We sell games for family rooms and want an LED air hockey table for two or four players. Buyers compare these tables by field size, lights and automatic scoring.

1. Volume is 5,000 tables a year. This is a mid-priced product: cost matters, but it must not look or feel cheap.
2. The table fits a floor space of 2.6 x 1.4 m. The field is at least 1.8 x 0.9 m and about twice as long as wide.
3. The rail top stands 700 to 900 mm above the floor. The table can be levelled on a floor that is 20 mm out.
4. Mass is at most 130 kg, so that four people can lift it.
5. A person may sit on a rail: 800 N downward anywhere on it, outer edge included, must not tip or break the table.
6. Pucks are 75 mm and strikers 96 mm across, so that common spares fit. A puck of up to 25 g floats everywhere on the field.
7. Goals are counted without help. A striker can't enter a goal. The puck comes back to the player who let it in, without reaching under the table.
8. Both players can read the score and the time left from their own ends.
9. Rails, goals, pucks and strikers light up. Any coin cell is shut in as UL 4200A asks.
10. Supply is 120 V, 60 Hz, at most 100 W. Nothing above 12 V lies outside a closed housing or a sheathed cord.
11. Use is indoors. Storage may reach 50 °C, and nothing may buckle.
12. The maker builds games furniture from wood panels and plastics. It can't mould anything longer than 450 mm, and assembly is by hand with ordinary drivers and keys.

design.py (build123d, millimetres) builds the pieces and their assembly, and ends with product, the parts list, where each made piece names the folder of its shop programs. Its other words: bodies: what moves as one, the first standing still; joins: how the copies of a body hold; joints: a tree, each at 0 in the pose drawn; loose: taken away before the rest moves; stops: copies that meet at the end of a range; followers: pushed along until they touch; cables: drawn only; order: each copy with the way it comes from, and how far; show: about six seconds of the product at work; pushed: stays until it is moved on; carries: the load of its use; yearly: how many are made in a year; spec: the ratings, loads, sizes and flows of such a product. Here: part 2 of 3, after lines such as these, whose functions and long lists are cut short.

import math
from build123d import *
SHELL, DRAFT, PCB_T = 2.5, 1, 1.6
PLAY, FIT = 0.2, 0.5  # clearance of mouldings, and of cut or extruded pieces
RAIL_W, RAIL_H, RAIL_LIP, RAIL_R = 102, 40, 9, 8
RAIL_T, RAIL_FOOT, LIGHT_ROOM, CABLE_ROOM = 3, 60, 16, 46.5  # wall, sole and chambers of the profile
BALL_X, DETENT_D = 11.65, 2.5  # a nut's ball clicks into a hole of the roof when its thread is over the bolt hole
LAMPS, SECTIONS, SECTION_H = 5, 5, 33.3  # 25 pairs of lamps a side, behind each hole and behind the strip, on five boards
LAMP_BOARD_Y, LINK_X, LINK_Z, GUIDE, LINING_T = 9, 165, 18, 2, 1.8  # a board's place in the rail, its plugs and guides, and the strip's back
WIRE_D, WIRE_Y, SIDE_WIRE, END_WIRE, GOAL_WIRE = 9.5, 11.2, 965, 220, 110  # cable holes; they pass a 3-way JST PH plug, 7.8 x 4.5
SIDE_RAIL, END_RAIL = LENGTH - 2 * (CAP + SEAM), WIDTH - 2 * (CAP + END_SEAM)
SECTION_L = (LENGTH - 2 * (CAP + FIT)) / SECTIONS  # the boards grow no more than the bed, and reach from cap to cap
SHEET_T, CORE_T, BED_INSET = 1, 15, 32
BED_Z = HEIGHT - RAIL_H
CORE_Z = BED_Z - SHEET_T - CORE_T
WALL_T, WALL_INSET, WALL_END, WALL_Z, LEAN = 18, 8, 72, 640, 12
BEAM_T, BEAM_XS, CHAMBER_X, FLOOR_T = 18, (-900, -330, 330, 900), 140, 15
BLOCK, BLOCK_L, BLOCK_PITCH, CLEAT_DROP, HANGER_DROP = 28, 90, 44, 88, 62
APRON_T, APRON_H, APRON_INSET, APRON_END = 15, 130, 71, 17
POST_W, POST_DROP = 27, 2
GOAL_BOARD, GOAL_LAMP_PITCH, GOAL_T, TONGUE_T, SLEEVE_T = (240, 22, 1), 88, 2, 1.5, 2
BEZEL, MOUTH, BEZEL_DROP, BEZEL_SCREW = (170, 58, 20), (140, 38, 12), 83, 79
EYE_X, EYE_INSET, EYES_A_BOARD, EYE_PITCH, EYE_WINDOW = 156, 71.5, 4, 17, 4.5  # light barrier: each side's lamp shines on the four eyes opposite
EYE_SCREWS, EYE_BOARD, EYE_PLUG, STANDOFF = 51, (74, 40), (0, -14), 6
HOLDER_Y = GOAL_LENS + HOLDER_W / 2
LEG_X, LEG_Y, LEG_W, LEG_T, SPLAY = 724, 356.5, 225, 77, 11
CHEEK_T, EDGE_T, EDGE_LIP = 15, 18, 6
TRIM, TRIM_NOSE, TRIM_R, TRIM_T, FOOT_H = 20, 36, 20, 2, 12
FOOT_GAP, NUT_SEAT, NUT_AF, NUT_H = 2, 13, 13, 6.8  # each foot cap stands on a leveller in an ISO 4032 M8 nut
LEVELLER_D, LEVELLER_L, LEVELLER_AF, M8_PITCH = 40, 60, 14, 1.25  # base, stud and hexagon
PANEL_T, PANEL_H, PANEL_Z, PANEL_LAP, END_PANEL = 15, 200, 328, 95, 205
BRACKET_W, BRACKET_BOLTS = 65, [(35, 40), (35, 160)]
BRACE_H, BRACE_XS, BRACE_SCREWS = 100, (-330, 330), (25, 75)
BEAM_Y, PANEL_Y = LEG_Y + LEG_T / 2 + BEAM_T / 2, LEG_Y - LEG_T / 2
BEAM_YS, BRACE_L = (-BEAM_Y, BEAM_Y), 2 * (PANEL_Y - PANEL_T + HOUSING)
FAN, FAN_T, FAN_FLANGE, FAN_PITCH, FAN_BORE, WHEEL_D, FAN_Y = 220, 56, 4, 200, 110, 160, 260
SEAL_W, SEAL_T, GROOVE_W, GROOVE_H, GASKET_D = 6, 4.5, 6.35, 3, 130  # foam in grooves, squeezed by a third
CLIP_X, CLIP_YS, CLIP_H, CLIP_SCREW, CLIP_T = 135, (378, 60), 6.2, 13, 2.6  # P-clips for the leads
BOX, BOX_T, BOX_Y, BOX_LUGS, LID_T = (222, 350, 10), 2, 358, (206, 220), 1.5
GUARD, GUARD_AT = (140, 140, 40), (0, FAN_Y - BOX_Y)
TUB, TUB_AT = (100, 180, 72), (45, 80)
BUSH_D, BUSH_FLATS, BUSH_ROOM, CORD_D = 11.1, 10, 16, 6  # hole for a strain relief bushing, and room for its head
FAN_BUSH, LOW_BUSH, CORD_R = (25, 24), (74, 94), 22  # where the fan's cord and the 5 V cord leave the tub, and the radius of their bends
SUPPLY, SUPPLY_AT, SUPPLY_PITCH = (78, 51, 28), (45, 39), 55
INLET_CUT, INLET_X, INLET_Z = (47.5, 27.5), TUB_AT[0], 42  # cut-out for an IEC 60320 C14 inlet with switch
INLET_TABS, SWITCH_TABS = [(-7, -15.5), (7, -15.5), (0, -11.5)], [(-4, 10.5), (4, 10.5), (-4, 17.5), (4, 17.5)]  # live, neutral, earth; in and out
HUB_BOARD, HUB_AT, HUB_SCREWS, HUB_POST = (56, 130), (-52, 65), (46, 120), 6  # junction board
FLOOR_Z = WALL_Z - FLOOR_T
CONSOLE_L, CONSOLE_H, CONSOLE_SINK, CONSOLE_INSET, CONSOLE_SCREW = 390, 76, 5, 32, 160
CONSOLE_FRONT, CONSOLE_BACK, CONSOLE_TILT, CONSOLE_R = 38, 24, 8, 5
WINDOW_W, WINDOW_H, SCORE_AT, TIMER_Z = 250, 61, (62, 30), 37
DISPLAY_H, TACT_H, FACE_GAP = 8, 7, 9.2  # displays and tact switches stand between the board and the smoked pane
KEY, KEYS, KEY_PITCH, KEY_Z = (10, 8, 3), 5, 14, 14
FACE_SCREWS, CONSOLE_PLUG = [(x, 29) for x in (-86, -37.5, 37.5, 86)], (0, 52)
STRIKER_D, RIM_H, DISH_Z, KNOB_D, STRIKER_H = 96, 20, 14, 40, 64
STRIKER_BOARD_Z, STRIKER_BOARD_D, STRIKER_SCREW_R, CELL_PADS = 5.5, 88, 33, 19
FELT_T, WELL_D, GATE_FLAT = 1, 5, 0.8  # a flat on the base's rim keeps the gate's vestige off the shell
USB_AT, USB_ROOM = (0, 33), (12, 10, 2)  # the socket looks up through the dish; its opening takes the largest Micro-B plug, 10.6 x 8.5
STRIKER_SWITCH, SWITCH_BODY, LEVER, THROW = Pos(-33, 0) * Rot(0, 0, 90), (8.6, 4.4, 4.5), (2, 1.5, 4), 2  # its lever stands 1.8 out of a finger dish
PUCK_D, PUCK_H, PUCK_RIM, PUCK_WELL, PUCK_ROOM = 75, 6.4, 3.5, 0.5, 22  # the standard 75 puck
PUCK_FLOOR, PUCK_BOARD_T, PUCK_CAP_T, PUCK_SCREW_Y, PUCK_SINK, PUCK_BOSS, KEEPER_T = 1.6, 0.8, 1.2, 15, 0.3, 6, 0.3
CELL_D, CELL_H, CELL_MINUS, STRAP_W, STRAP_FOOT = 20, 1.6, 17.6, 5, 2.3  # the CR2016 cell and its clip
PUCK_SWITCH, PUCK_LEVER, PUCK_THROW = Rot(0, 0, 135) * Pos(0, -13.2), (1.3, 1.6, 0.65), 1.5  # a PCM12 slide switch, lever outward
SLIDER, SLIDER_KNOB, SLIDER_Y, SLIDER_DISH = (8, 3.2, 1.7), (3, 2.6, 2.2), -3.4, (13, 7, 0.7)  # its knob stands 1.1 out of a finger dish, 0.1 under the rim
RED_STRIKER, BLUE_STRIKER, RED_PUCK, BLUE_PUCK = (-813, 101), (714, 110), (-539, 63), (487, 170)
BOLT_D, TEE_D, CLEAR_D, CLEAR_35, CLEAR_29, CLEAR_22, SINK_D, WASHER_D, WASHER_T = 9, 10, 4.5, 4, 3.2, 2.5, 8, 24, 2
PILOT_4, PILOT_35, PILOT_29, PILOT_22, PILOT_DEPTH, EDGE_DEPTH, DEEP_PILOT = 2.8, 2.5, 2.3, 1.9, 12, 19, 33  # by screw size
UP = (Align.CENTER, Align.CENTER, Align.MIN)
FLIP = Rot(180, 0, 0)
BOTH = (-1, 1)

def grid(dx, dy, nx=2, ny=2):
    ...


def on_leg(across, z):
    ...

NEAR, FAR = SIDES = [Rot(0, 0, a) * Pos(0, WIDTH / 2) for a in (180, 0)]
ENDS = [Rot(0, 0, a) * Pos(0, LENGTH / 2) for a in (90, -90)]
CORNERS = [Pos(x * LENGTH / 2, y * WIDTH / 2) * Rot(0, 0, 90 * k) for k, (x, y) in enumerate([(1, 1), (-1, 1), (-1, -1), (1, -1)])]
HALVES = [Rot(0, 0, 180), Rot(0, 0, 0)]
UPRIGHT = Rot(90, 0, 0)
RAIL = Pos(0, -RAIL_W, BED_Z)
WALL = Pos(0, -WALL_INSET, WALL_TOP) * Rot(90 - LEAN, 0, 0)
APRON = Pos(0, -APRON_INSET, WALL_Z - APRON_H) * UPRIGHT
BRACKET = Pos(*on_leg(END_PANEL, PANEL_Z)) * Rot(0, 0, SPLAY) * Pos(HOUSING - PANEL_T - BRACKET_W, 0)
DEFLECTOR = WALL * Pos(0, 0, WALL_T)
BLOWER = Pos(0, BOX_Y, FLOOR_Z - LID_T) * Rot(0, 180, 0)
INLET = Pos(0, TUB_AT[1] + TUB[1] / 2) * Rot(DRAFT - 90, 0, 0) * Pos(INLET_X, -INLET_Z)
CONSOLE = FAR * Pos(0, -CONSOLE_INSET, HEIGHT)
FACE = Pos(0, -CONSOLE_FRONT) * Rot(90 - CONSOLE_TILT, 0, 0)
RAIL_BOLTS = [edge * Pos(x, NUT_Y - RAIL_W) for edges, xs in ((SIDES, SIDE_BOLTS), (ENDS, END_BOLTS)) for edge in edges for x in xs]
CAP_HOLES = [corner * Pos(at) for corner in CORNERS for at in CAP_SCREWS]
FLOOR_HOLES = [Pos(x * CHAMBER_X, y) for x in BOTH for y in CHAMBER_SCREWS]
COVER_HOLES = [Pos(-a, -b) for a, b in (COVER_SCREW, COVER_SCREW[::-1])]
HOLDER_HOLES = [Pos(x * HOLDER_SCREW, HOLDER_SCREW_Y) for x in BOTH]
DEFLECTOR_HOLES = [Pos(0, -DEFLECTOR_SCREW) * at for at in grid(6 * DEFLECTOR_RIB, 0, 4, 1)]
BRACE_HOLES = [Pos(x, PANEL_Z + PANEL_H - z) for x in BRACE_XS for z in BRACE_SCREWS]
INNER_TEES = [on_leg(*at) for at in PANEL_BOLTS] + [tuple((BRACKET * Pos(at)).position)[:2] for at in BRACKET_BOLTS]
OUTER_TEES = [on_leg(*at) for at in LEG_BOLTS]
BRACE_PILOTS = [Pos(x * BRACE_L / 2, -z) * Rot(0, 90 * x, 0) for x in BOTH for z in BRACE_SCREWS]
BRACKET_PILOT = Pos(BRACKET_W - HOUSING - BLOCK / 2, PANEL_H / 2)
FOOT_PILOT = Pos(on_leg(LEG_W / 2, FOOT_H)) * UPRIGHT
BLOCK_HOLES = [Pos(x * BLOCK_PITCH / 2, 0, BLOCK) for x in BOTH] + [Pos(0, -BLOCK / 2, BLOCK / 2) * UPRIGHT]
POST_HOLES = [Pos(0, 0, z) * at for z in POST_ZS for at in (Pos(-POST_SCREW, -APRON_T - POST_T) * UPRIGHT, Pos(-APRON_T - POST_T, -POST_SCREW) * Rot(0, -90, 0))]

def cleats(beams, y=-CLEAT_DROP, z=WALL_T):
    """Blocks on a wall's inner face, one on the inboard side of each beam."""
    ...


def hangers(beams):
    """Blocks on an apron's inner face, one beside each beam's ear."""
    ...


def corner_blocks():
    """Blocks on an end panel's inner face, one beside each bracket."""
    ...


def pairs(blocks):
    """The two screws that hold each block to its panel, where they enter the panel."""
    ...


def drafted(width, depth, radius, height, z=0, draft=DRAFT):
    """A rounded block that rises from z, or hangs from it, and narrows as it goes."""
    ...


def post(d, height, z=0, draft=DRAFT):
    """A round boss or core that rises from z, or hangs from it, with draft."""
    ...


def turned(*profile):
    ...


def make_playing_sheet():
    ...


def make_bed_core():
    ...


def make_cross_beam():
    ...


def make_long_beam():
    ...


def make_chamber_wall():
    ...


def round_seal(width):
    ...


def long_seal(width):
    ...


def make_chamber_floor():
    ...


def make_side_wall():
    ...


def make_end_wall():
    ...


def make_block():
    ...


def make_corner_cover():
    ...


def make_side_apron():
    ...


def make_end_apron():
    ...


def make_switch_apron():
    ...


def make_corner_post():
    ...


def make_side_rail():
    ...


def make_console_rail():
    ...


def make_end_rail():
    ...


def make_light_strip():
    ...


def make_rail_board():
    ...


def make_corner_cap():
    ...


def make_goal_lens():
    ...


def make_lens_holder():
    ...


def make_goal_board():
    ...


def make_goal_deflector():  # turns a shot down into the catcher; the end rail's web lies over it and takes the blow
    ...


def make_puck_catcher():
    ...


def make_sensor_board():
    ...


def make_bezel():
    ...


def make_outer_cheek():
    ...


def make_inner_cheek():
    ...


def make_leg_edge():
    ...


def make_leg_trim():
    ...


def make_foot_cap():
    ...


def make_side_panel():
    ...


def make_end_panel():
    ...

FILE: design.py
def make_panel_bracket():
    with BuildPart() as bracket:
        Box(BRACKET_W, PANEL_H, BEAM_T, align=(Align.MIN, Align.MIN, Align.CENTER))
        with Locations(*BRACKET_BOLTS):
            Hole(BOLT_D / 2)
        with Locations(BRACKET_PILOT):
            Hole(PILOT_4 / 2)
    return bracket.part

def make_support_board():
    with BuildPart() as board:
        Box(BRACE_L, BRACE_H, BEAM_T, align=(Align.CENTER, Align.MAX, Align.CENTER))
        with Locations(*BRACE_PILOTS):
            Hole(PILOT_4 / 2, DEEP_PILOT)
    return board.part


# ---- Blower box

def box_tubs(wall=0):
    """The guard and the mains tub as solids, or the rooms inside them."""
    tubs = []
    for (width, length, height), at in ((GUARD, GUARD_AT), (TUB, TUB_AT)):
        with BuildPart() as tub:
            add(drafted(width - 2 * wall, length - 2 * wall, BOX[2] - wall, height - wall))
            fillet(tub.edges().group_by(Axis.Z)[-1], 6 - wall)
        tubs.append(Pos(at) * tub.part)
    return tubs


def box_plate():
    with BuildSketch() as plate:
        RectangleRounded(*BOX)
        with GridLocations(*BOX_LUGS, 2, 2):
            Circle(CLEAR_35 / 2, mode=Mode.SUBTRACT)
    return plate.face()


def bush_hole():
    """Round, with two flats that keep a bushing from turning."""
    with BuildSketch() as hole:
        Circle(BUSH_D / 2)
        Rectangle(2 * BUSH_D, BUSH_FLATS, mode=Mode.INTERSECT)
    return hole.face()


def inlet_window(reach=BOX_T + 1):
    with BuildPart() as window:
        with BuildSketch(INLET):
            RectangleRounded(*INLET_CUT, 1.5)
        extrude(amount=reach, both=True)
    return window.part


def make_blower_box():
    floor = TUB[2] - BOX_T
    with BuildPart() as box:
        extrude(box_plate(), SHELL, dir=(0, 0, 1))
        add(box_tubs())
        add([*box_tubs(BOX_T), inlet_window()], mode=Mode.SUBTRACT)
        extrude(Pos(*LOW_BUSH, floor) * bush_hole(), BOX_T, dir=(0, 0, 1), mode=Mode.SUBTRACT)
        with BuildSketch(Pos(*GUARD_AT, GUARD[2] - BOX_T)):  # finger guard
            with GridLocations(42, 8, 3, 15):
                SlotOverall(38, 4.5)
        extrude(amount=BOX_T, mode=Mode.SUBTRACT)
        with Locations(*[Pos(HUB_AT) * at for at in grid(*HUB_SCREWS)]):
            add(post(5.2, HUB_POST, SHELL))
            add(post(PILOT_22, -HUB_POST, SHELL + HUB_POST), mode=Mode.SUBTRACT)
        with Locations(*[Pos(SUPPLY_AT) * Pos(0, y * SUPPLY_PITCH / 2, floor) for y in BOTH]):
            Cylinder(6, 1)
            Hole(1.7, 2 * BOX_T)
    return box.part


def make_box_lid():  # flame-retardant sheet that shuts the mains tub off from the wood
    with BuildPart() as lid:
        with BuildSketch():
            add(box_plate())
            add(Pos(FAN_BUSH) * bush_hole(), mode=Mode.SUBTRACT)
            with Locations(GUARD_AT):
                Circle(FAN_BORE / 2, mode=Mode.SUBTRACT)
        extrude(amount=LID_T)
    return lid.part


def make_junction_board():
    with BuildPart() as board:
        Box(*HUB_BOARD, PCB_T, align=UP)
        with GridLocations(*HUB_SCREWS, 2, 2):
            Hole(CLEAR_22 / 2)
    return board.part


# ---- Scorer console

def arch(width, height, foot=0):
    """A segment of a circle on the x axis, cut off below foot."""
    with BuildSketch() as segment:
        with BuildLine():
            ThreePointArc((-width / 2, 0), (0, height), (width / 2, 0))
            Line((width / 2, 0), (-width / 2, 0))
        make_face()
        if foot:
            split(bisect_by=Plane((0, foot, 0), z_dir=(0, 1, 0)))
    return segment.face()


def console_body(wall=0):
    radius = CONSOLE_H + CONSOLE_SINK
    with BuildPart() as body:
        revolve(Plane((0, 0, -CONSOLE_SINK), (1, 0, 0), (0, 1, 0)) * arch(CONSOLE_L - 2.9 * wall, radius - wall), Axis((0, 0, -CONSOLE_SINK), (1, 0, 0)))
        split(bisect_by=Plane(FACE).offset(-wall), keep=Keep.BOTTOM)
        split(bisect_by=Plane(Pos(0, CONSOLE_BACK - wall) * Rot(90 + 3 * DRAFT, 0, 0)))
        fillet(body.faces().filter_by(GeomType.PLANE).edges(), CONSOLE_R - wall)
        split(bisect_by=Plane.XY)
    return body.part


def console_bead():
    """A raised border round the window."""
    with BuildPart() as bead:
        extrude(FACE * Pos(0, -1, -1) * arch(WINDOW_W + 16, WINDOW_H + 5), 2.2, dir=Plane(FACE).z_dir)
        split(bisect_by=Plane.XY)
    return bead.part


def console_wells():
    return [Pos(x * CONSOLE_SCREW, 0) * post(7.4, -30, 30 + SHELL) for x in BOTH]


def make_console_housing():
    with BuildPart() as housing:
        add([console_body(), console_bead()])
        with BuildPart(mode=Mode.SUBTRACT):
            add(console_body(SHELL))
            with GridLocations(2 * CONSOLE_SCREW, 0, 2, 1):
                add(post(11.5, -40, 40), mode=Mode.SUBTRACT)
        add(console_wells(), mode=Mode.SUBTRACT)
        with GridLocations(2 * CONSOLE_SCREW, 0, 2, 1):
            Hole(CLEAR_29 / 2, 2 * SHELL)
        extrude(FACE * Pos(0, -1) * arch(WINDOW_W + 1.4, WINDOW_H + 1), SHELL + 1, both=True, mode=Mode.SUBTRACT)
        with Locations((0, CONSOLE_BACK)), GridLocations(8, 0, 7, 1):  # sound slots
            add(drafted(4, 12, 0, 20), mode=Mode.SUBTRACT)
    return housing.part


def make_console_face():  # one smoked pane, with the digits behind it
    with BuildPart() as face:
        extrude(arch(WINDOW_W - 4 * PLAY, WINDOW_H - PLAY, 1), SHELL, dir=(0, 0, -1))
        with BuildSketch(Plane.XY.offset(-SHELL)):  # a flange, bonded behind the housing's frame
            add(arch(WINDOW_W + 10, WINDOW_H + 3, 1))
            add(arch(WINDOW_W - 6, WINDOW_H - 2), mode=Mode.SUBTRACT)
        extrude(amount=-1.5)
        with BuildSketch():
            with Locations((0, KEY_Z)), GridLocations(KEY_PITCH, 0, KEYS, 1):
                RectangleRounded(KEY[0] + 0.6, KEY[1] + 0.6, KEY[2] + 0.3)
        extrude(amount=-2 * SHELL, mode=Mode.SUBTRACT)
        with Locations(*FACE_SCREWS):
            add(post(5.2, -FACE_GAP, -SHELL))
            add(post(PILOT_22, FACE_GAP - SHELL, -SHELL - FACE_GAP), mode=Mode.SUBTRACT)
    return face.part


def keypad_room():
    """The tact switches stand in here, each just under a pip of its key."""
    web = FACE_GAP - 1
    with BuildPart() as room:
        add(drafted(KEYS * KEY_PITCH + 1, KEY[1] + 3, 1.5, web))
        with GridLocations(KEY_PITCH, 0, KEYS, 1):
            add(post(4, TACT_H + PLAY - web, web), mode=Mode.SUBTRACT)
    return room.part


def make_keypad():
    with BuildPart() as keypad:
        add(drafted(KEYS * KEY_PITCH + 4, KEY[1] + 6, 3, FACE_GAP))
        add(keypad_room(), mode=Mode.SUBTRACT)
        with GridLocations(KEY_PITCH, 0, KEYS, 1):
            add(drafted(*KEY, SHELL + 1.5, FACE_GAP, 3))
        fillet(keypad.edges().group_by(Axis.Z)[-1], 1)
    return keypad.part


def make_console_board():
    with BuildPart() as board:
        with BuildSketch():
            Polygon((-100, 3), (100, 3), (100, 30), (72, 58), (-72, 58), (-100, 30), align=None)
            with Locations(*FACE_SCREWS):
                Circle(CLEAR_22 / 2, mode=Mode.SUBTRACT)
        extrude(amount=PCB_T)
    return board.part

# ---- Strikers and pucks

STRIKER_POSTS = PolarLocations(STRIKER_SCREW_R, 3, 30, rotate=False).local_locations


def striker_body(wall=0):
    """Dish, rim and knob as a solid, or the room inside them."""
    r, knob, rim = STRIKER_D / 2 - 1.2 * wall, KNOB_D / 2 - wall, 1.2 * SHELL
    with BuildPart() as body:
        with BuildSketch(Plane.XZ) as profile:
            edge = [(r - 0.2, DISH_Z - wall)] if wall else [(r - 0.4, RIM_H), (r - rim, RIM_H), (r - rim - 0.4, DISH_Z)]
            Polygon((0, FELT_T), (r, FELT_T), *edge, (knob + 0.5, DISH_Z - wall), (knob - 0.2, STRIKER_H - wall), (0, STRIKER_H - wall), align=None)
            fillet(profile.vertices().sort_by_distance((knob, STRIKER_H))[0], knob - 1)
            fillet(profile.vertices().sort_by_distance((knob, DISH_Z))[0], 3 + wall)
            fillet([v for v in profile.vertices() if v.X > knob + 10 and v.Y > FELT_T + 1], 1)
        revolve(axis=Axis.Z)
    return body.part


def finger_dish():
    return STRIKER_SWITCH * post(14, -0.8, DISH_Z, 70)


def make_striker_shell():
    roof, seat = DISH_Z - SHELL, STRIKER_BOARD_Z + 1
    with BuildPart() as shell:
        add(striker_body())
        add(striker_body(SHELL), mode=Mode.SUBTRACT)
        with Locations(*STRIKER_POSTS):
            add(post(5.4, seat - roof, roof))
            add(post(PILOT_22, 6, seat), mode=Mode.SUBTRACT)
        add(finger_dish(), mode=Mode.SUBTRACT)
        with BuildSketch(Plane.XY.offset(roof)):
            with Locations(USB_AT):
                RectangleRounded(*USB_ROOM)
            with Locations(STRIKER_SWITCH):
                RectangleRounded(LEVER[0] + THROW + 1, LEVER[1] + 1, 0.5)
        extrude(amount=SHELL, mode=Mode.SUBTRACT)
    return shell.part


def base_wells():
    return [at * post(WELL_D, STRIKER_BOARD_Z - FELT_T - 1.5) for at in STRIKER_POSTS]

def make_striker_base():
    r = STRIKER_D / 2 - 1.2 * SHELL - PLAY
    with BuildPart() as base:
        Cylinder(r, 2, align=UP)
        split(bisect_by=Plane.YZ.offset(r - GATE_FLAT), keep=Keep.BOTTOM)
        with Locations(*STRIKER_POSTS):
            add(post(8, STRIKER_BOARD_Z - FELT_T))
            Hole(CLEAR_22 / 2)
        with Locations(USB_AT), GridLocations(0, USB_ROOM[1], 1, 2):  # two pins back the board where the plug is pushed in
            add(post(2.2, STRIKER_BOARD_Z - FELT_T))
        add(base_wells(), mode=Mode.SUBTRACT)
    return base.part


def make_striker_board():
    with BuildPart() as board:
        Cylinder(STRIKER_BOARD_D / 2, 1, align=UP)
        with Locations(*STRIKER_POSTS):
            Hole(CLEAR_22 / 2)
    return board.part


def make_felt_pad():
    with BuildPart() as pad:
        Cylinder(STRIKER_D / 2 - 1, FELT_T, align=UP)
        with Locations(*STRIKER_POSTS):
            Hole(WELL_D / 2)
    return pad.part


PUCK_TOP, PUCK_SEAT = PUCK_H - PUCK_WELL, PUCK_FLOOR + PUCK_BOARD_T
PUCK_BOSS_TOP = PUCK_TOP - PUCK_CAP_T - KEEPER_T
PUCK_POSTS = [Pos(0, y * PUCK_SCREW_Y) for y in BOTH]


def make_puck_body():
    r, rim, web = PUCK_D / 2, PUCK_D / 2 - PUCK_RIM, PUCK_WELL + 2
    with BuildPart() as body:  # the shallow well underneath holds the air cushion
        add(turned((0, PUCK_WELL), (rim - 0.5, PUCK_WELL), (rim, 0), (r - 0.3, 0), (r, 1.8), (r, PUCK_H - 1.8), (r - 0.3, PUCK_H), (rim + 0.5, PUCK_H), (rim, web),
                   (PUCK_ROOM + 2.2, web), (PUCK_ROOM + 1.7, PUCK_TOP), (PUCK_ROOM + 0.1, PUCK_TOP), (PUCK_ROOM, PUCK_FLOOR), (0, PUCK_FLOOR)))
        with Locations(*PUCK_POSTS):
            add(post(PUCK_BOSS, PUCK_BOSS_TOP - PUCK_FLOOR, PUCK_FLOOR))
            with Locations((0, 0, PUCK_BOSS_TOP)):
                Hole(1.5, 3)  # seat of an M2 insert
    return body.part


def make_puck_cap():
    r, under = PUCK_ROOM - PLAY, PUCK_TOP - PUCK_CAP_T
    with BuildPart() as cap:  # its skirt holds the board down
        add(turned((0, under), (r - 1.4, under), (r - 1.3, PUCK_SEAT), (r - 0.1, PUCK_SEAT), (r, under), (r - 0.1, PUCK_TOP), (0, PUCK_TOP)))
        with Locations(*[at * Pos(0, 0, PUCK_TOP) for at in PUCK_POSTS]):
            CounterBoreHole(1.1, 2.3, PUCK_SINK)
        with GridLocations(0, CELL_D + 2 * PLAY + 1.1, 1, 2):  # two ribs shut the cell into its clip
            add(drafted(6, 1.1, 0, PUCK_SEAT + PLAY - under, under))
        with Locations(PUCK_SWITCH * Pos(0, SLIDER_Y)):  # a finger dish, whose floor keeps the slider down
            length, width, depth = SLIDER_DISH
            add(drafted(length + 1, width + 1, 3.5, PUCK_SEAT + SLIDER[2] + 0.1 - under, under, 45))
            add(drafted(length, width, 3, -depth, PUCK_TOP, 55), mode=Mode.SUBTRACT)
            Box(SLIDER_KNOB[0] + PUCK_THROW + PLAY, SLIDER_KNOB[1] + 2 * PLAY, PUCK_H, align=UP, mode=Mode.SUBTRACT)
    return cap.part


def slider_fork():
    """The notch that takes the switch's lever."""
    return Pos(0, SLIDER[1] / 2) * Box(PUCK_LEVER[0] + PLAY, 2 * PUCK_LEVER[1], 1.2, align=UP, mode=Mode.PRIVATE)


def make_puck_slider():
    with BuildPart() as slider:
        Box(*SLIDER, align=UP)
        with Locations((0, 0, SLIDER[2])):
            Box(*SLIDER_KNOB, align=UP)
        add(slider_fork(), mode=Mode.SUBTRACT)
    return slider.part


def make_puck_board():
    with BuildPart() as board:
        Cylinder(PUCK_ROOM - 0.4, PUCK_BOARD_T, align=UP)
        with Locations(*PUCK_POSTS):
            Hole(PUCK_BOSS / 2 + PLAY)
    return board.part


# ---- Bought parts

def with_recess(screw, top, size, cross=True):
    with BuildPart() as part:
        add(screw)
        with BuildSketch(Plane.XY.offset(top)):
            if cross:
                Rectangle(size, size / 4), Rectangle(size / 4, size)
            else:
                RegularPolygon(size / 2, 6, major_radius=False)
        extrude(amount=-size / 2, mode=Mode.SUBTRACT)
    return part.part


def make_countersunk_screw(d, length):
    return with_recess(turned((0, -length), (d / 20, -length), (d / 2, 1.2 * d - length), (d / 2, -d / 2), (d, 0), (0, 0)), 0, d)


def make_pan_screw(d, length, point=0.8):
    return with_recess(turned((0, -length), (d / 2 * (1 - point), -length), (d / 2, point * d - length), (d / 2, 0), (0.94 * d, 0), (0.94 * d, 0.45 * d), (0.6 * d, 0.8 * d), (0, 0.8 * d)), 0.8 * d, d)


def make_wafer_screw():  # M2 x 3.5
    return with_recess(turned((0, -3.5), (1, -3.5), (1, 0), (2, 0), (2, 0.5), (0, 0.5)), 0.5, 1.6)


def make_bolt(length):  # ISO 7380 M8
    return with_recess(turned((0, -length), (4, -length), (4, 0), (7, 0), (7, 0.7), (5.6, 2.8), (3.2, 4.4), (0, 4.4)), 4.4, 5, cross=False)


def make_washer(bore, d, thickness):
    return turned((bore / 2, 0), (d / 2, 0), (d / 2, thickness), (bore / 2, thickness))


def make_nut():  # ISO 4032 M8
    with BuildPart() as nut:
        with BuildSketch():
            RegularPolygon(NUT_AF / 2, 6, major_radius=False)
            Circle(4, mode=Mode.SUBTRACT)
        extrude(amount=NUT_H)
    return nut.part


def make_leveller_stud():  # M8 x 60, moulded into its base, whose top lies on z = 0
    with BuildPart() as stud:
        with Locations((0, 0, 3 - NUT_SEAT)):
            Cylinder(4, LEVELLER_L + NUT_SEAT - 3, align=UP)
        chamfer(stud.edges().sort_by(Axis.Z)[-1], 0.75)
    return stud.part


def make_leveller_base():
    with BuildPart() as base:
        with Locations((0, 0, -NUT_SEAT)):
            Cylinder(LEVELLER_D / 2, 5, align=UP)
            fillet(base.edges().sort_by(Axis.Z)[-1], 2)
            chamfer(base.edges().sort_by(Axis.Z)[0], 0.6)
            with Locations((0, 0, 5)):
                Cone(0.36 * LEVELLER_D, 0.58 * LEVELLER_AF, 2, align=UP)
        with BuildSketch():
            RegularPolygon(LEVELLER_AF / 2, 6, major_radius=False)
        extrude(amount=-6)
        Hole(4, NUT_SEAT - 3)
    return base.part


def make_bushing():  # head up, on z = 0; two hinged halves whose ridges grip the cord
    r, head, tail, neck = BUSH_D / 2, 6, 9, 2.5
    with BuildPart() as bushing:
        add(turned((0, -tail), (r - 0.9, -tail), (r + 0.5, -neck), (r - 0.1, -neck), (r - 0.1, 0), (0, 0)))
        Box(2 * BUSH_D, BUSH_FLATS - PLAY, 2 * BUSH_D, mode=Mode.INTERSECT)
        with BuildSketch():
            Circle(r + 1.5)
            Rectangle(2 * BUSH_D, BUSH_FLATS + 2.4, mode=Mode.INTERSECT)
        extrude(amount=head)
        fillet(bushing.faces().sort_by(Axis.Z)[-1].edges(), 0.8)
        Hole(CORD_D / 2)
        with Locations((0, 0.5, -tail), (0, -0.5, -0.35 * tail), (0, 0.5, 0.4 * head)):
            Cylinder(CORD_D / 2, 0.4 * tail, align=UP, mode=Mode.SUBTRACT)
        with Locations((0, 0, -tail)):
            Box(2 * BUSH_D, 0.3, tail, align=UP, mode=Mode.SUBTRACT)
        Box(BUSH_D, 0.3, head, align=(Align.MAX, Align.CENTER, Align.MIN), mode=Mode.SUBTRACT)
    return bushing.part


def make_slot_nut():  # for an 8 mm slot, M8; its shoulders lie on z = 0
    with BuildPart() as nut:
        with BuildSketch(Plane.YZ.offset(-8)):
            Polygon((0, 1.2), (0, -6.4), (4.35, -6.4), (6.75, -4), (6.75, 0), (3.9, 0), (3.9, 1.2), align=None)
            mirror(about=Plane.YZ)
        extrude(amount=22)
        with Locations((BALL_X, 0, -5.95)):  # the sprung ball
            Sphere(1.75)
        Hole(4)
    return nut.part


def make_tee_nut():  # M8 x 11; without the four prongs that bite into the board
    return turned((4, -9.5), (4.9, -9.5), (4.9, 0), (11, 0), (11, 1.5), (4, 1.5))


def make_brass_insert():  # M2 x 2.5
    return turned((1, -2.5), (1.5, -2.5), (1.5, 0), (1, 0))


def make_foam_seal(ring):  # a strip laid round in its groove
    with BuildPart() as seal:
        extrude(ring, SEAL_T, dir=(0, 0, 1))
    return seal.part


def make_cable_clip():  # a P-clip, screwed shut
    with BuildPart() as clip:
        with BuildSketch(Plane.XZ):
            Rectangle(18, CLIP_T, align=Align.MIN)
            with Locations((0, CLIP_H)):
                Circle(CLIP_H)
                Circle(5, mode=Mode.SUBTRACT)
        extrude(amount=5, both=True)
        with Locations((CLIP_SCREW, 0)):
            Hole(2.2)
    return clip.part


def make_blower_housing():  # inlet below, outlet toward -y; the scroll is drawn round
    r = WHEEL_D / 2 + 12
    with BuildPart() as housing:
        with BuildSketch():
            RectangleRounded(FAN, FAN, 8)
            Circle(FAN_BORE / 2, mode=Mode.SUBTRACT)
            with GridLocations(FAN_PITCH, FAN_PITCH, 2, 2):
                Circle(CLEAR_35 / 2, mode=Mode.SUBTRACT)
        extrude(amount=FAN_FLANGE)
        for wall, mode in ((0, Mode.ADD), (2, Mode.SUBTRACT)):
            with BuildSketch(Plane.XY.offset(FAN_FLANGE)):
                Circle(r - wall)
                with Locations((r / 2, 0)):
                    Rectangle(r - 2 * wall, FAN / 2, align=(Align.CENTER, Align.MAX))
            extrude(amount=FAN_T - FAN_FLANGE - wall, mode=mode)
    return housing.part


def make_blower_wheel():
    with BuildPart() as wheel:
        with Locations((0, 0, FAN_T - 2.3)):
            Cylinder(WHEEL_D / 2, 2, align=(Align.CENTER, Align.CENTER, Align.MAX))
            Cylinder(32, 36, align=(Align.CENTER, Align.CENTER, Align.MAX))
            with PolarLocations(WHEEL_D / 2 - 18, 7):
                Box(36, 1.5, 45, rotation=(0, 0, 45), align=(Align.CENTER, Align.CENTER, Align.MAX))
    return wheel.part


def make_power_supply():  # screws may enter its base by 2 at most; without vents and terminal cover
    length, width, height = SUPPLY
    with BuildPart() as supply:
        Box(length, width, height, align=UP)
        with Locations((length / 2, 0, height)):  # the terminals lie on this step
            Box(28, width, 26, mode=Mode.SUBTRACT)
        with GridLocations(SUPPLY_PITCH, 0, 2, 1):
            Hole(1.5, 2)
    return supply.part


def make_inlet():  # C14 with a T2A fuse in the live pole and a two-pole switch; it snaps into a 2 mm panel
    with BuildPart() as inlet:
        Box(31, 51.5, 3, align=UP)
        with BuildSketch():
            RectangleRounded(INLET_CUT[1] - 0.4, INLET_CUT[0] - 0.4, 2.3)
        extrude(amount=-24)
        with BuildSketch(Plane.XZ):
            Polygon((-14.4, -2.1), (-13, -9), (13, -9), (14.4, -2.1), align=None)
        extrude(amount=4, both=True)
        with Locations((0, -13.5, 3)):
            Box(24.6, 16.6, 33, mode=Mode.SUBTRACT)
        with Locations((0, 14, 3)):
            Box(19.2, 13, 18, mode=Mode.SUBTRACT)
        with Locations((0, 0, -6.25)), Locations(*INLET_TABS):
            Box(2, 4, 15.5)
        with Locations((0, 0, -24)), Locations(*INLET_TABS, *SWITCH_TABS):
            Box(0.8, 4.8, 16)
        with Locations((0, 0.3, 3)):  # the fuse drawer's face
            Box(24, 8, 1, mode=Mode.SUBTRACT)
    return inlet.part


def make_rocker():
    with BuildPart() as rocker:
        with BuildSketch(Plane.XZ):
            Polygon((-8.8, 3.2), (0, 1.8), (8.8, 3.2), (8.2, -3), (-8.2, -3), align=None)
        extrude(amount=6.3, both=True)
    return rocker.part


def make_pouch_cell():  # 301525 with its protection board, as one block
    with BuildPart() as cell:
        Box(26.5, 15, 3, align=UP)
    return cell.part


def make_coin_cell():  # CR2016, minus pole down
    return turned((0, 0), (CELL_MINUS / 2, 0), (CELL_MINUS / 2, 0.3), (CELL_D / 2, 0.3), (CELL_D / 2, CELL_H), (0, CELL_H))


def make_cell_clip():  # the plus contact; its middle is sprung 0.2 into the cell
    leg, toe, t = CELL_D / 2 + PLAY, CELL_D / 2 + PLAY + STRAP_FOOT, 0.25
    with BuildPart() as clip:
        with BuildSketch(Plane.XZ):
            Polygon((0, CELL_H - 0.2), (5, CELL_H), (leg, CELL_H), (leg, 0), (toe, 0), (toe, t), (leg + t, t), (leg + t, CELL_H + t), (5, CELL_H + t), (0, CELL_H - 0.2 + t), align=None)
            mirror(about=Plane.YZ)
        extrude(amount=STRAP_W / 2, both=True)
    return clip.part


def make_striker_switch():  # without its solder pins
    with BuildPart() as switch:
        Box(*SWITCH_BODY, align=UP)
        with Locations((0, 0, SWITCH_BODY[2])):
            Box(LEVER[0] + THROW + PLAY, LEVER[1] + PLAY, 2, mode=Mode.SUBTRACT)
    return switch.part


def make_striker_lever():
    with BuildPart() as lever:
        with Locations((0, 0, SWITCH_BODY[2] - 0.95)):
            Box(LEVER[0], LEVER[1], LEVER[2] + 0.95, align=UP)
    return lever.part


def make_puck_switch():  # without its solder tabs
    with BuildPart() as switch:
        with Locations((0, -0.3)):
            Box(6.7, 2.6, 1.4, align=UP)
        with Locations((0, -1.6, 0.7)):
            Box(PUCK_LEVER[0] + PUCK_THROW + PLAY, 2, PUCK_LEVER[2] + 0.1, mode=Mode.SUBTRACT)
    return switch.part


def make_puck_lever():
    with BuildPart() as lever:
        with Locations((0, -0.65, 0.7)):
            Box(PUCK_LEVER[0], PUCK_LEVER[1] + 0.9, PUCK_LEVER[2], align=(Align.CENTER, Align.MAX, Align.CENTER))
    return lever.part


# ---- Where the copies stand

LEGS = [(Pos(x * LEG_X, y * LEG_Y) * Rot(0, 0, 90 - 90 * x) * UPRIGHT, -x * y) for x in BOTH for y in BOTH]  # frame, and the sign of its outer side
LEG_EDGES = [leg * Pos(on_leg(across, (FOOT_H + CORE_Z) / 2)) * Rot(0, 0, SPLAY + turn) * Rot(0, 90, 90) for leg, _ in LEGS for across, turn in ((0, 0), (LEG_W, 180))]
FEET = [leg * Pos(FOOT_PILOT.position.X, 0) * UPRIGHT.inverse() for leg, _ in LEGS]
TEE_HOLES = [leg * Pos(*at, side * out * LEG_T / 2) * Rot(90 - 90 * side * out, 0, 0) for leg, out in LEGS for side, places in ((1, OUTER_TEES), (-1, INNER_TEES)) for at in places]
BASE_WASHERS = [at * Pos(0, 0, grip) for at, grip in zip(TEE_HOLES, 4 * (3 * [BEAM_T] + 2 * [PANEL_T] + 2 * [BEAM_T]))]
RAIL_WASHERS = [at * Pos(0, 0, CORE_Z) * FLIP for at in RAIL_BOLTS]
PANELS = [half * Pos(0, PANEL_Y) * UPRIGHT for half in HALVES]
EDGES = [(edge, BEAM_XS) for edge in SIDES] + [(edge, BEAM_YS) for edge in ENDS]
CLEATS = [edge * WALL * at for edge, beams in EDGES for at in cleats(beams)]
HANGERS = [edge * APRON * at for edge, beams in EDGES for at in hangers(beams)]
END_PANELS = [half * Pos(LEG_X + on_leg(END_PANEL, PANEL_Z)[0], 0, PANEL_Z) * Rot(0, -SPLAY, -90) * UPRIGHT for half in HALVES]
BLOCKS = CLEATS + HANGERS + [panel * at for panel in END_PANELS for at in corner_blocks()]
POSTS = [corner * Pos(-APRON_INSET, -APRON_INSET, WALL_Z - APRON_H - POST_DROP) for corner in CORNERS]
LIGHTS = [side * RAIL * Pos(0, LAMP_BOARD_Y, RAIL_T) * UPRIGHT * at for side in SIDES for at in grid(SECTION_L, 0, SECTIONS, 1)]
GOALS = [end * RAIL * Pos(0, 0, RAIL_H) for end in ENDS]
GOAL_BOARDS = [goal * Pos(0, WIRE_Y + 4) for goal in GOALS]
EYES = [end * Pos(x * EYE_X, -EYE_INSET, CORE_Z - SHELL - STANDOFF - PCB_T) * Rot(0, 0, 90 * x) for end in ENDS for x in BOTH]
BEZELS = [end * WALL * Pos(0, -BEZEL_DROP) * FLIP for end in ENDS]
FAN_AT = Pos(0, FAN_Y, WALL_Z)
CLIPS = [Pos(CLIP_X, y, FLOOR_Z) * Rot(0, 180, 0) for y in CLIP_YS]
SUPPLY_PLACE = BLOWER * Pos(*SUPPLY_AT, TUB[2] - BOX_T - 0.5) * Rot(0, 180, 90)
HUB = BLOWER * Pos(*HUB_AT, SHELL + HUB_POST) * Rot(0, 0, 180)
BUSHES = [BLOWER * Pos(*FAN_BUSH, -LID_T) * FLIP, BLOWER * Pos(*LOW_BUSH, TUB[2])]
SWITCH = BLOWER * INLET * Rot(0, 0, 90)
SCORER = CONSOLE * FACE * Pos(0, 0, -SHELL - FACE_GAP - PCB_T)
STRIKERS = [Pos(*at, BED_Z) * Rot(0, 0, -15) for at in (RED_STRIKER, BLUE_STRIKER)]
PUCKS = [Pos(*at, BED_Z) for at in (RED_PUCK, BLUE_PUCK)]

STRIKER_SWITCHES = [striker * STRIKER_SWITCH * Pos(0, 0, STRIKER_BOARD_Z + 1) for striker in STRIKERS]
PUCK_SWITCHES = [puck * PUCK_SWITCH * Pos(0, 0, PUCK_SEAT) for puck in PUCKS]

# Screws, by their heads
BLOCK_SCREWS = [at * Pos(0, 0, BLOCK) for at in pairs(BLOCKS)]
BEAM_SCREWS = [at * BLOCK_HOLES[-1] for at in BLOCKS]
FLOOR_SCREWS = [at * Pos(0, 0, FLOOR_Z) * FLIP for at in FLOOR_HOLES]
PANEL_SCREWS = [panel * at * FLIP for panel in PANELS for at in BRACE_HOLES]
CAP_BOLTS = [at * Pos(0, 0, CORE_Z) * FLIP for at in CAP_HOLES]
COVER_SCREWS = [corner * at * Pos(0, 0, WALL_Z - SHELL) * FLIP for corner in CORNERS for at in COVER_HOLES]

POST_SCREWS = [place * at for place in POSTS for at in POST_HOLES]
FOOT_SCREWS = [foot * at * Pos(0, 0, FOOT_H - SHELL) * FLIP for foot in FEET for at in grid(0, LEG_T - CHEEK_T, 1, 2)]
CATCHER_SCREWS = [eye * at * FLIP for eye in EYES for at in grid(EYE_SCREWS, 0, 2, 1)]
DEFLECTOR_SCREWS = [end * DEFLECTOR * at * Pos(0, 0, SHELL) for end in ENDS for at in DEFLECTOR_HOLES]
BEZEL_SCREWS = [bezel * Pos(x * BEZEL_SCREW, 0, SHELL) for bezel in BEZELS for x in BOTH]
TOP_SCREWS = [goal * at * Pos(0, 0, 2 * TONGUE_T) for goal in GOALS for at in HOLDER_HOLES] + [CONSOLE * Pos(x * CONSOLE_SCREW, 0, SHELL) for x in BOTH]
FAN_SCREWS = [FAN_AT * at * Pos(0, 0, FAN_FLANGE) for at in grid(FAN_PITCH, FAN_PITCH)]
BOX_SCREWS = [BLOWER * at * Pos(0, 0, SHELL) for at in grid(*BOX_LUGS)]
CLIP_SCREWS = [clip * Pos(CLIP_SCREW, 0, CLIP_T) for clip in CLIPS]
SUPPLY_SCREWS = [BLOWER * Pos(SUPPLY_AT) * Pos(0, y * SUPPLY_PITCH / 2, TUB[2]) for y in BOTH]
BOARD_SCREWS = [HUB * at * Pos(0, 0, PCB_T) for at in grid(*HUB_SCREWS)] + [SCORER * Pos(at) * FLIP for at in FACE_SCREWS]
STRIKER_SCREWS = [striker * at * Pos(0, 0, STRIKER_BOARD_Z - 1.5) * FLIP for striker in STRIKERS for at in STRIKER_POSTS]
PUCK_SCREWS = [puck * at * Pos(0, 0, PUCK_TOP - PUCK_SINK) for puck in PUCKS for at in PUCK_POSTS]


def each(piece, places, offset=Location()):
    return [at * offset * piece for at in places]


if __name__ == "__main__":
    block, lens, goal_board = make_block(), make_goal_lens(), make_goal_board()
    shell, base, striker_board = make_striker_shell(), make_striker_base(), make_striker_board()
    puck, puck_cap, puck_board = make_puck_body(), make_puck_cap(), make_puck_board()
    assembly = Compound(children=[
        Pos(0, 0, CORE_Z) * make_bed_core(),  # Bed core-1
        Pos(0, 0, BED_Z - SHEET_T) * make_playing_sheet(),  # Playing sheet-1
        *each(make_cross_beam(), [Pos(x, 0, WALL_Z) for x in BEAM_XS], Rot(0, 0, 90) * UPRIGHT),  # Cross beam
        *each(make_long_beam(), HALVES, Pos(0, BEAM_Y, WALL_Z) * UPRIGHT),  # Long beam
        *each(make_chamber_wall(), HALVES, Pos(CHAMBER_X, 0, WALL_Z) * Rot(0, 0, 90) * UPRIGHT),  # Chamber wall
        Pos(0, 0, FLOOR_Z) * make_chamber_floor(),  # Chamber floor-1
        *each(make_side_wall(), SIDES, WALL),  # Side wall
        *each(make_end_wall(), ENDS, WALL),  # End wall
        *each(block, BLOCKS),  # Block
        *each(make_corner_cover(), CORNERS),  # Corner cover
        NEAR * APRON * make_side_apron(),  # Side apron-1
        FAR * APRON * make_switch_apron(),  # Switch apron-1
        *each(make_end_apron(), ENDS, APRON),  # End apron
        *each(make_corner_post(), POSTS),  # Corner post
        NEAR * RAIL * make_side_rail(),  # Side rail-1
        FAR * RAIL * make_console_rail(),  # Console rail-1
        *each(make_end_rail(), ENDS, RAIL),  # End rail
        *each(make_light_strip(), SIDES, RAIL),  # Light strip
        *each(make_rail_board(), LIGHTS),  # Rail board
        *each(make_corner_cap(), CORNERS, Pos(0, 0, BED_Z)),  # Corner cap
        GOALS[0] * lens,  # Red goal lens-1
        GOALS[1] * lens,  # Blue goal lens-1
        *each(goal_board, GOAL_BOARDS),  # Goal board
        *each(make_lens_holder(), GOALS, Pos(0, HOLDER_Y)),  # Lens holder
        *each(make_goal_deflector(), ENDS, DEFLECTOR),  # Goal deflector
        *each(make_puck_catcher(), ENDS, Pos(0, 0, CORE_Z)),  # Puck catcher
        *each(make_sensor_board(), EYES),  # Sensor board
        *each(make_bezel(), BEZELS),  # Bezel
        *each(make_outer_cheek(), [leg * Pos(0, 0, out * (LEG_T - CHEEK_T) / 2) for leg, out in LEGS]),  # Outer cheek
        *each(make_inner_cheek(), [leg * Pos(0, 0, -out * (LEG_T - CHEEK_T) / 2) for leg, out in LEGS]),  # Inner cheek
        *each(make_leg_edge(), LEG_EDGES),  # Leg edge
        *each(make_leg_trim(), LEG_EDGES[1::2], Rot(0, 180, 0)),  # Leg trim
        *each(make_foot_cap(), FEET),  # Foot cap
        *each(make_nut(), FEET, Pos(0, 0, NUT_SEAT)),  # Foot nut
        *each(make_nut(), FEET, Pos(0, 0, NUT_SEAT + LEVELLER_L - NUT_H)),  # Stop nut
        *each(make_leveller_stud(), FEET, Pos(0, 0, NUT_SEAT)),  # Leveller stud
        *each(make_leveller_base(), FEET, Pos(0, 0, NUT_SEAT)),  # Leveller base
        *each(make_side_panel(), PANELS),  # Side panel
        *each(make_end_panel(), END_PANELS),  # End panel
        *each(make_panel_bracket(), [leg * BRACKET * Pos(0, 0, -out * (LEG_T + BEAM_T) / 2) for leg, out in LEGS]),  # Panel bracket
        *each(make_support_board(), [Pos(x, 0, PANEL_Z + PANEL_H) for x in BRACE_XS], Rot(0, 0, 90) * UPRIGHT),  # Support board
        BLOWER * make_blower_box(),  # Blower box-1
        BLOWER * Pos(0, 0, -LID_T) * make_box_lid(),  # Box lid-1
        *each(make_bushing(), BUSHES),  # Cord bushing
        Pos(0, 0, WALL_Z - GROOVE_H) * make_foam_seal(long_seal(SEAL_W)),  # Chamber seal-1
        FAN_AT * Pos(0, 0, -GROOVE_H) * make_foam_seal(round_seal(SEAL_W)),  # Fan gasket-1
        FAN_AT * make_blower_housing(),  # Blower housing-1
        FAN_AT * make_blower_wheel(),  # Blower wheel-1
        *each(make_cable_clip(), CLIPS),  # Cable clip
        SUPPLY_PLACE * make_power_supply(),  # Power supply-1
        SWITCH * make_inlet(),  # Mains inlet-1
        SWITCH * Pos(0, 14, 2) * Rot(0, -9, 0) * make_rocker(),  # Switch rocker-1
        HUB * make_junction_board(),  # Junction board-1
        CONSOLE * make_console_housing(),  # Console housing-1
        CONSOLE * FACE * make_console_face(),  # Console face-1
        SCORER * Pos(0, KEY_Z, PCB_T) * make_keypad(),  # Keypad-1
        SCORER * make_console_board(),  # Console board-1
        STRIKERS[0] * shell,  # Red striker shell-1
        STRIKERS[1] * shell,  # Blue striker shell-1
        *each(base, STRIKERS, Pos(0, 0, FELT_T)),  # Striker base
        *each(striker_board, STRIKERS, Pos(0, 0, STRIKER_BOARD_Z)),  # Striker board
        *each(make_pouch_cell(), STRIKERS, Pos(0, 0, STRIKER_BOARD_Z + 1)),  # Pouch cell
        *each(make_felt_pad(), STRIKERS),  # Felt pad
        *each(make_striker_switch(), STRIKER_SWITCHES),  # Striker switch
        *each(make_striker_lever(), STRIKER_SWITCHES, Pos(-THROW / 2, 0)),  # Striker lever
        PUCKS[0] * puck,  # Red puck body-1
        PUCKS[1] * puck,  # Blue puck body-1
        *each(puck_cap, PUCKS),  # Puck cap
        PUCKS[0] * Pos(0, 0, PUCK_FLOOR) * puck_board,  # Red puck board-1
        PUCKS[1] * Pos(0, 0, PUCK_FLOOR) * puck_board,  # Blue puck board-1
        *each(make_coin_cell(), PUCKS, Pos(0, 0, PUCK_SEAT)),  # Coin cell
        *each(make_cell_clip(), PUCKS, Pos(0, 0, PUCK_SEAT)),  # Cell clip
        *each(make_puck_switch(), PUCK_SWITCHES),  # Puck switch
        *each(make_puck_lever(), PUCK_SWITCHES, Pos(-PUCK_THROW / 2, 0)),  # Puck lever
        *each(make_puck_slider(), PUCK_SWITCHES, Pos(-(PUCK_THROW + PLAY) / 2, SLIDER_Y)),  # Puck slider
        *each(make_brass_insert(), PUCK_SCREWS, Pos(0, 0, PUCK_SINK - PUCK_CAP_T - KEEPER_T)),  # Puck insert
        *each(make_washer(1.9, 4, KEEPER_T), PUCK_SCREWS, Pos(0, 0, PUCK_SINK - PUCK_CAP_T - KEEPER_T)),  # Screw keeper
        *each(make_tee_nut(), TEE_HOLES, Pos(0, 0, -CHEEK_T) * FLIP),  # Tee nut
        *each(make_washer(8.4, WASHER_D, WASHER_T), BASE_WASHERS),  # Base washer
        *each(make_bolt(35), BASE_WASHERS, Pos(0, 0, WASHER_T)),  # Base bolt
        *each(make_slot_nut(), RAIL_BOLTS, Pos(0, 0, BED_Z + RAIL_T) * FLIP),  # Rail nut
        *each(make_washer(8.4, WASHER_D, WASHER_T), RAIL_WASHERS),  # Rail washer
        *each(make_bolt(25), RAIL_WASHERS, Pos(0, 0, WASHER_T)),  # Rail bolt
        *each(make_countersunk_screw(4, 40), BLOCK_SCREWS),  # Block screw
        *each(make_countersunk_screw(4, 45), BEAM_SCREWS),  # Beam screw
        *each(make_countersunk_screw(4, 45), FLOOR_SCREWS),  # Floor screw
        *each(make_countersunk_screw(4, 40), PANEL_SCREWS),  # Panel screw
        *each(make_pan_screw(4.2, 32), CAP_BOLTS),  # Cap screw
        *each(make_pan_screw(3.5, 19), COVER_SCREWS),  # Cover screw
        *each(make_pan_screw(3.5, 13), POST_SCREWS),  # Post screw
        *each(make_pan_screw(3.5, 19), FOOT_SCREWS),  # Foot screw
        *each(make_pan_screw(3.5, 22), CATCHER_SCREWS),  # Catcher screw
        *each(make_pan_screw(3.5, 16), DEFLECTOR_SCREWS),  # Deflector screw
        *each(make_pan_screw(2.9, 13), BEZEL_SCREWS),  # Bezel screw
        *each(make_pan_screw(2.9, 13), TOP_SCREWS),  # Top screw
        *each(make_pan_screw(3.5, 16), FAN_SCREWS),  # Fan screw
        *each(make_pan_screw(3.5, 13), CLIP_SCREWS),  # Clip screw
        *each(make_pan_screw(3.5, 16), BOX_SCREWS),  # Box screw
        *each(make_pan_screw(3, 4, 0.1), SUPPLY_SCREWS),  # Supply screw
        *each(make_pan_screw(2.2, 6.5), BOARD_SCREWS),  # Board screw
        *each(make_pan_screw(2.2, 8), STRIKER_SCREWS),  # Striker screw
        *each(make_wafer_screw(), PUCK_SCREWS),  # Puck screw
    ])


def copies(name, *numbers):
    """Names of copies: all up to one number, or from the first number to the second."""
    first, last = numbers if len(numbers) == 2 else (1, *numbers)
    return [f"{name}-{k}" for k in range(first, last + 1)]


def way(place, direction=(0, 0, 1)):
    return [round(v, 5) for v in (place * Pos(direction)).position - place.position]


def spot(place, *at):
    return [round(v, 2) for v in (place * Pos(*at)).position]


def put(names, direction, travel=100):
    return {"put": [names] if isinstance(names, str) else names, "from": direction, "travel": travel}


def fit(name, places, first=1, travel=60, direction=(0, 0, 1)):
    """Steps that bring copies in along their own axis; those that come the same way come together."""
    ways = {}
    for k, place in enumerate(places, first):
        ways.setdefault(tuple(way(place, direction)), []).append(f"{name}-{k}")
    return [put(names, list(along), travel) for along, names in ways.items()]


def built(name, steps, direction, travel):
    return [{"group": name, "steps": steps}, put("@" + name, direction, travel)]


def made(material, finish, *names, folder=None):
    return {name: {"folder": folder or name.lower().replace(" ", "_"), "material": material, "finish": finish} for name in names}


def bought(what, *names, **facts):
    return {name: {"bought": what, **facts} for name in names}


def thread(male, d, pitch, x, z0, z1):
    return {"male": male, "d": d, "pitch": pitch, "from": [x, 0, z0], "to": [x, 0, z1]}


ABOVE, BELOW = [0, 0, 1], [0, 0, -1]
COLOURS, SIDE_RAILS, APRONS = ("Red", "Blue"), ("Side rail-1", "Console rail-1"), ["Side apron-1", "Switch apron-1", "End apron-1", "End apron-2"]
WALLS = copies("Side wall", 2) + copies("End wall", 2)
BLOCK_RUNS = [(1, 4), (5, 8), (9, 10), (11, 12)]  # the blocks on each wall; those on the aprons follow


def side_rail_steps(k):
    along = way(SIDES[k], (1, 0, 0))
    return built(f"side rail {k + 1}", [
        {"put": [SIDE_RAILS[k]]}, put(f"Light strip-{k + 1}", along, SIDE_RAIL + 10),
        *[put(name, along, SIDE_RAIL + 10) for name in copies("Rail board", 5 * k + 1, 5 * k + 5) + copies("Rail nut", 4 * k + 1, 4 * k + 4)]], ABOVE, 60)

def end_rail_steps(k):
    """The goal board's lead is threaded on the bench, while the goal slot leaves the rail open from below."""
    nuts = copies("Rail nut", 2 * k + 9, 2 * k + 10)
    return built(f"end rail {k + 1}", [{"put": [f"End rail-{k + 1}"]}, *[put(nut, way(ENDS[k], (x, 0, 0)), 200) for nut, x in zip(nuts, BOTH)], put(f"Goal board-{k + 1}", ABOVE)], ABOVE, 60)


def panel_steps(name, panel, place, blocks, first, *more):
    """A wall, apron or panel with its blocks screwed on."""
    screws = [f"Block screw-{2 * k + n}" for k in range(blocks[0] + first, blocks[1] + first + 1) for n in (-1, 0)]
    return {"group": name, "steps": [{"put": [panel]}, put(copies("Block", blocks[0] + first, blocks[1] + first), way(place), 40), put(screws, way(place), 50), *more]}


def beam_screws(first, last):
    """Each is brought up from below, and driven sideways through its block."""
    return [{"put": [f"Beam screw-{k + 1}"], "path": [way(BEAM_SCREWS[k], (0, 0, 50)), way(BLOCKS[k], (0, 0, 25)), [0, 0, -250]]} for k in range(first - 1, last)]

def wall_steps(k):
    edge = EDGES[k][0]
    deflector = [put(names, way(edge * WALL)) for names in (f"Goal deflector-{k - 1}", copies("Deflector screw", 4 * k - 7, 4 * k - 4))] * (k > 1)
    return [panel_steps(f"wall {k + 1}", WALLS[k], edge * WALL, BLOCK_RUNS[k], 0, *deflector), put(f"@wall {k + 1}", way(edge, (0, 1, 0)))]


def end_panel_steps(n):
    place, pair = END_PANELS[n - 1], (2 * n - 1, 2 * n)
    return [panel_steps(f"end panel {n}", f"End panel-{n}", place, pair, 24, put(copies("Panel bracket", *pair), way(place)), *beam_screws(24 + pair[0], 24 + pair[1])),
            put(f"@end panel {n}", [2 * n - 3, 0, 0], 200)]


def leg_steps(k):
    leg, out = LEGS[k]
    n, outside = k + 1, way(leg, (0, 0, out))
    return built(f"leg {n}", [
        {"put": [f"Inner cheek-{n}"]}, put(copies("Tee nut", 7 * k + 4, 7 * n), outside), put(copies("Leg edge", 2 * n - 1, 2 * n), outside),
        *built(f"outer cheek {n}", [{"put": [f"Outer cheek-{n}"]}, put(copies("Tee nut", 7 * k + 1, 7 * k + 3), way(leg, (0, 0, -out)))], outside, 100),
        put(f"Leg trim-{n}", way(leg, (1, 0, 0)))], BELOW, 200)


def bolts(first, last):
    """Washers and bolts first to last of the seven on each leg."""
    return [step for name in ("Base washer", "Base bolt") for k in range(4) for step in fit(name, BASE_WASHERS[7 * k + first - 1:7 * k + last], 7 * k + first, 70)]


def foot_steps(n):
    return built(f"foot {n}", [{"put": [f"Foot cap-{n}"]}, put(f"Foot nut-{n}", BELOW), put([f"Leveller stud-{n}", f"Leveller base-{n}"], BELOW), put(f"Stop nut-{n}", ABOVE)], BELOW, 100)


def blower_steps():
    """On the bench the lid goes on the board first, with the fan's cord through it; the box is wired and screwed over it, and all go under the bed as one."""
    lid = built("lid", [{"put": ["Box lid-1"]}, put("Cord bushing-1", ABOVE)], BELOW, 50)
    box = built("blower box", [{"put": ["Blower box-1"]}, put(["Mains inlet-1", "Switch rocker-1"], way(SWITCH)), put("Power supply-1", ABOVE), *fit("Supply screw", SUPPLY_SCREWS),
                               put(["Junction board-1", "Cord bushing-2"], BELOW), *fit("Board screw", BOARD_SCREWS[:4], travel=80)], BELOW, 100)
    return built("chamber floor", [{"put": ["Chamber floor-1"]}, put(["Chamber seal-1", "Fan gasket-1"], ABOVE), put(["Blower housing-1", "Blower wheel-1"], ABOVE),
                                   *fit("Fan screw", FAN_SCREWS), *lid, *box, *fit("Box screw", BOX_SCREWS, travel=80)], BELOW, 250)


def striker_parts(n):
    return [f"{COLOURS[n - 1]} striker shell-1", f"Striker board-{n}", f"Striker switch-{n}", f"Pouch cell-{n}", f"Striker base-{n}", f"Felt pad-{n}", *copies("Striker screw", 3 * n - 2, 3 * n)]


def striker_steps(n):
    shell, board, switch, cell, base, felt, *screws = striker_parts(n)
    lamp = built(f"striker lamp {n}", [{"put": [board]}, put([switch, f"Striker lever-{n}"], ABOVE), put(cell, ABOVE)], ABOVE, 20)
    return built(f"striker {n}", [{"put": [base]}, *lamp, put(shell, ABOVE), put(screws, BELOW), put(felt, BELOW)], ABOVE, 100)


def puck_parts(n):
    return [f"{COLOURS[n - 1]} puck body-1", f"{COLOURS[n - 1]} puck board-1", f"Puck switch-{n}", f"Cell clip-{n}", f"Coin cell-{n}", f"Puck cap-{n}",
            *[name for fixing in ("Puck insert", "Puck screw", "Screw keeper") for name in copies(fixing, 2 * n - 1, 2 * n)]]


def puck_steps(n):
    """Keepers hold the screws in the cap, as UL 4200A asks of a door over a coin cell."""
    body, board, switch, clip, cell, cap, *fixings = puck_parts(n)
    lamp = built(f"puck lamp {n}", [{"put": [board]}, put([switch, f"Puck lever-{n}"], ABOVE), put(clip, ABOVE), put(cell, [0, -1, 0], 40)], ABOVE, 20)
    door = built(f"puck door {n}", [{"put": [cap]}, put(fixings[2:4], ABOVE), put(fixings[4:], BELOW)], ABOVE, 20)
    return built(f"puck {n}", [{"put": [body]}, put(fixings[:2], ABOVE), *lamp, put(f"Puck slider-{n}", ABOVE), *door], ABOVE, 100)
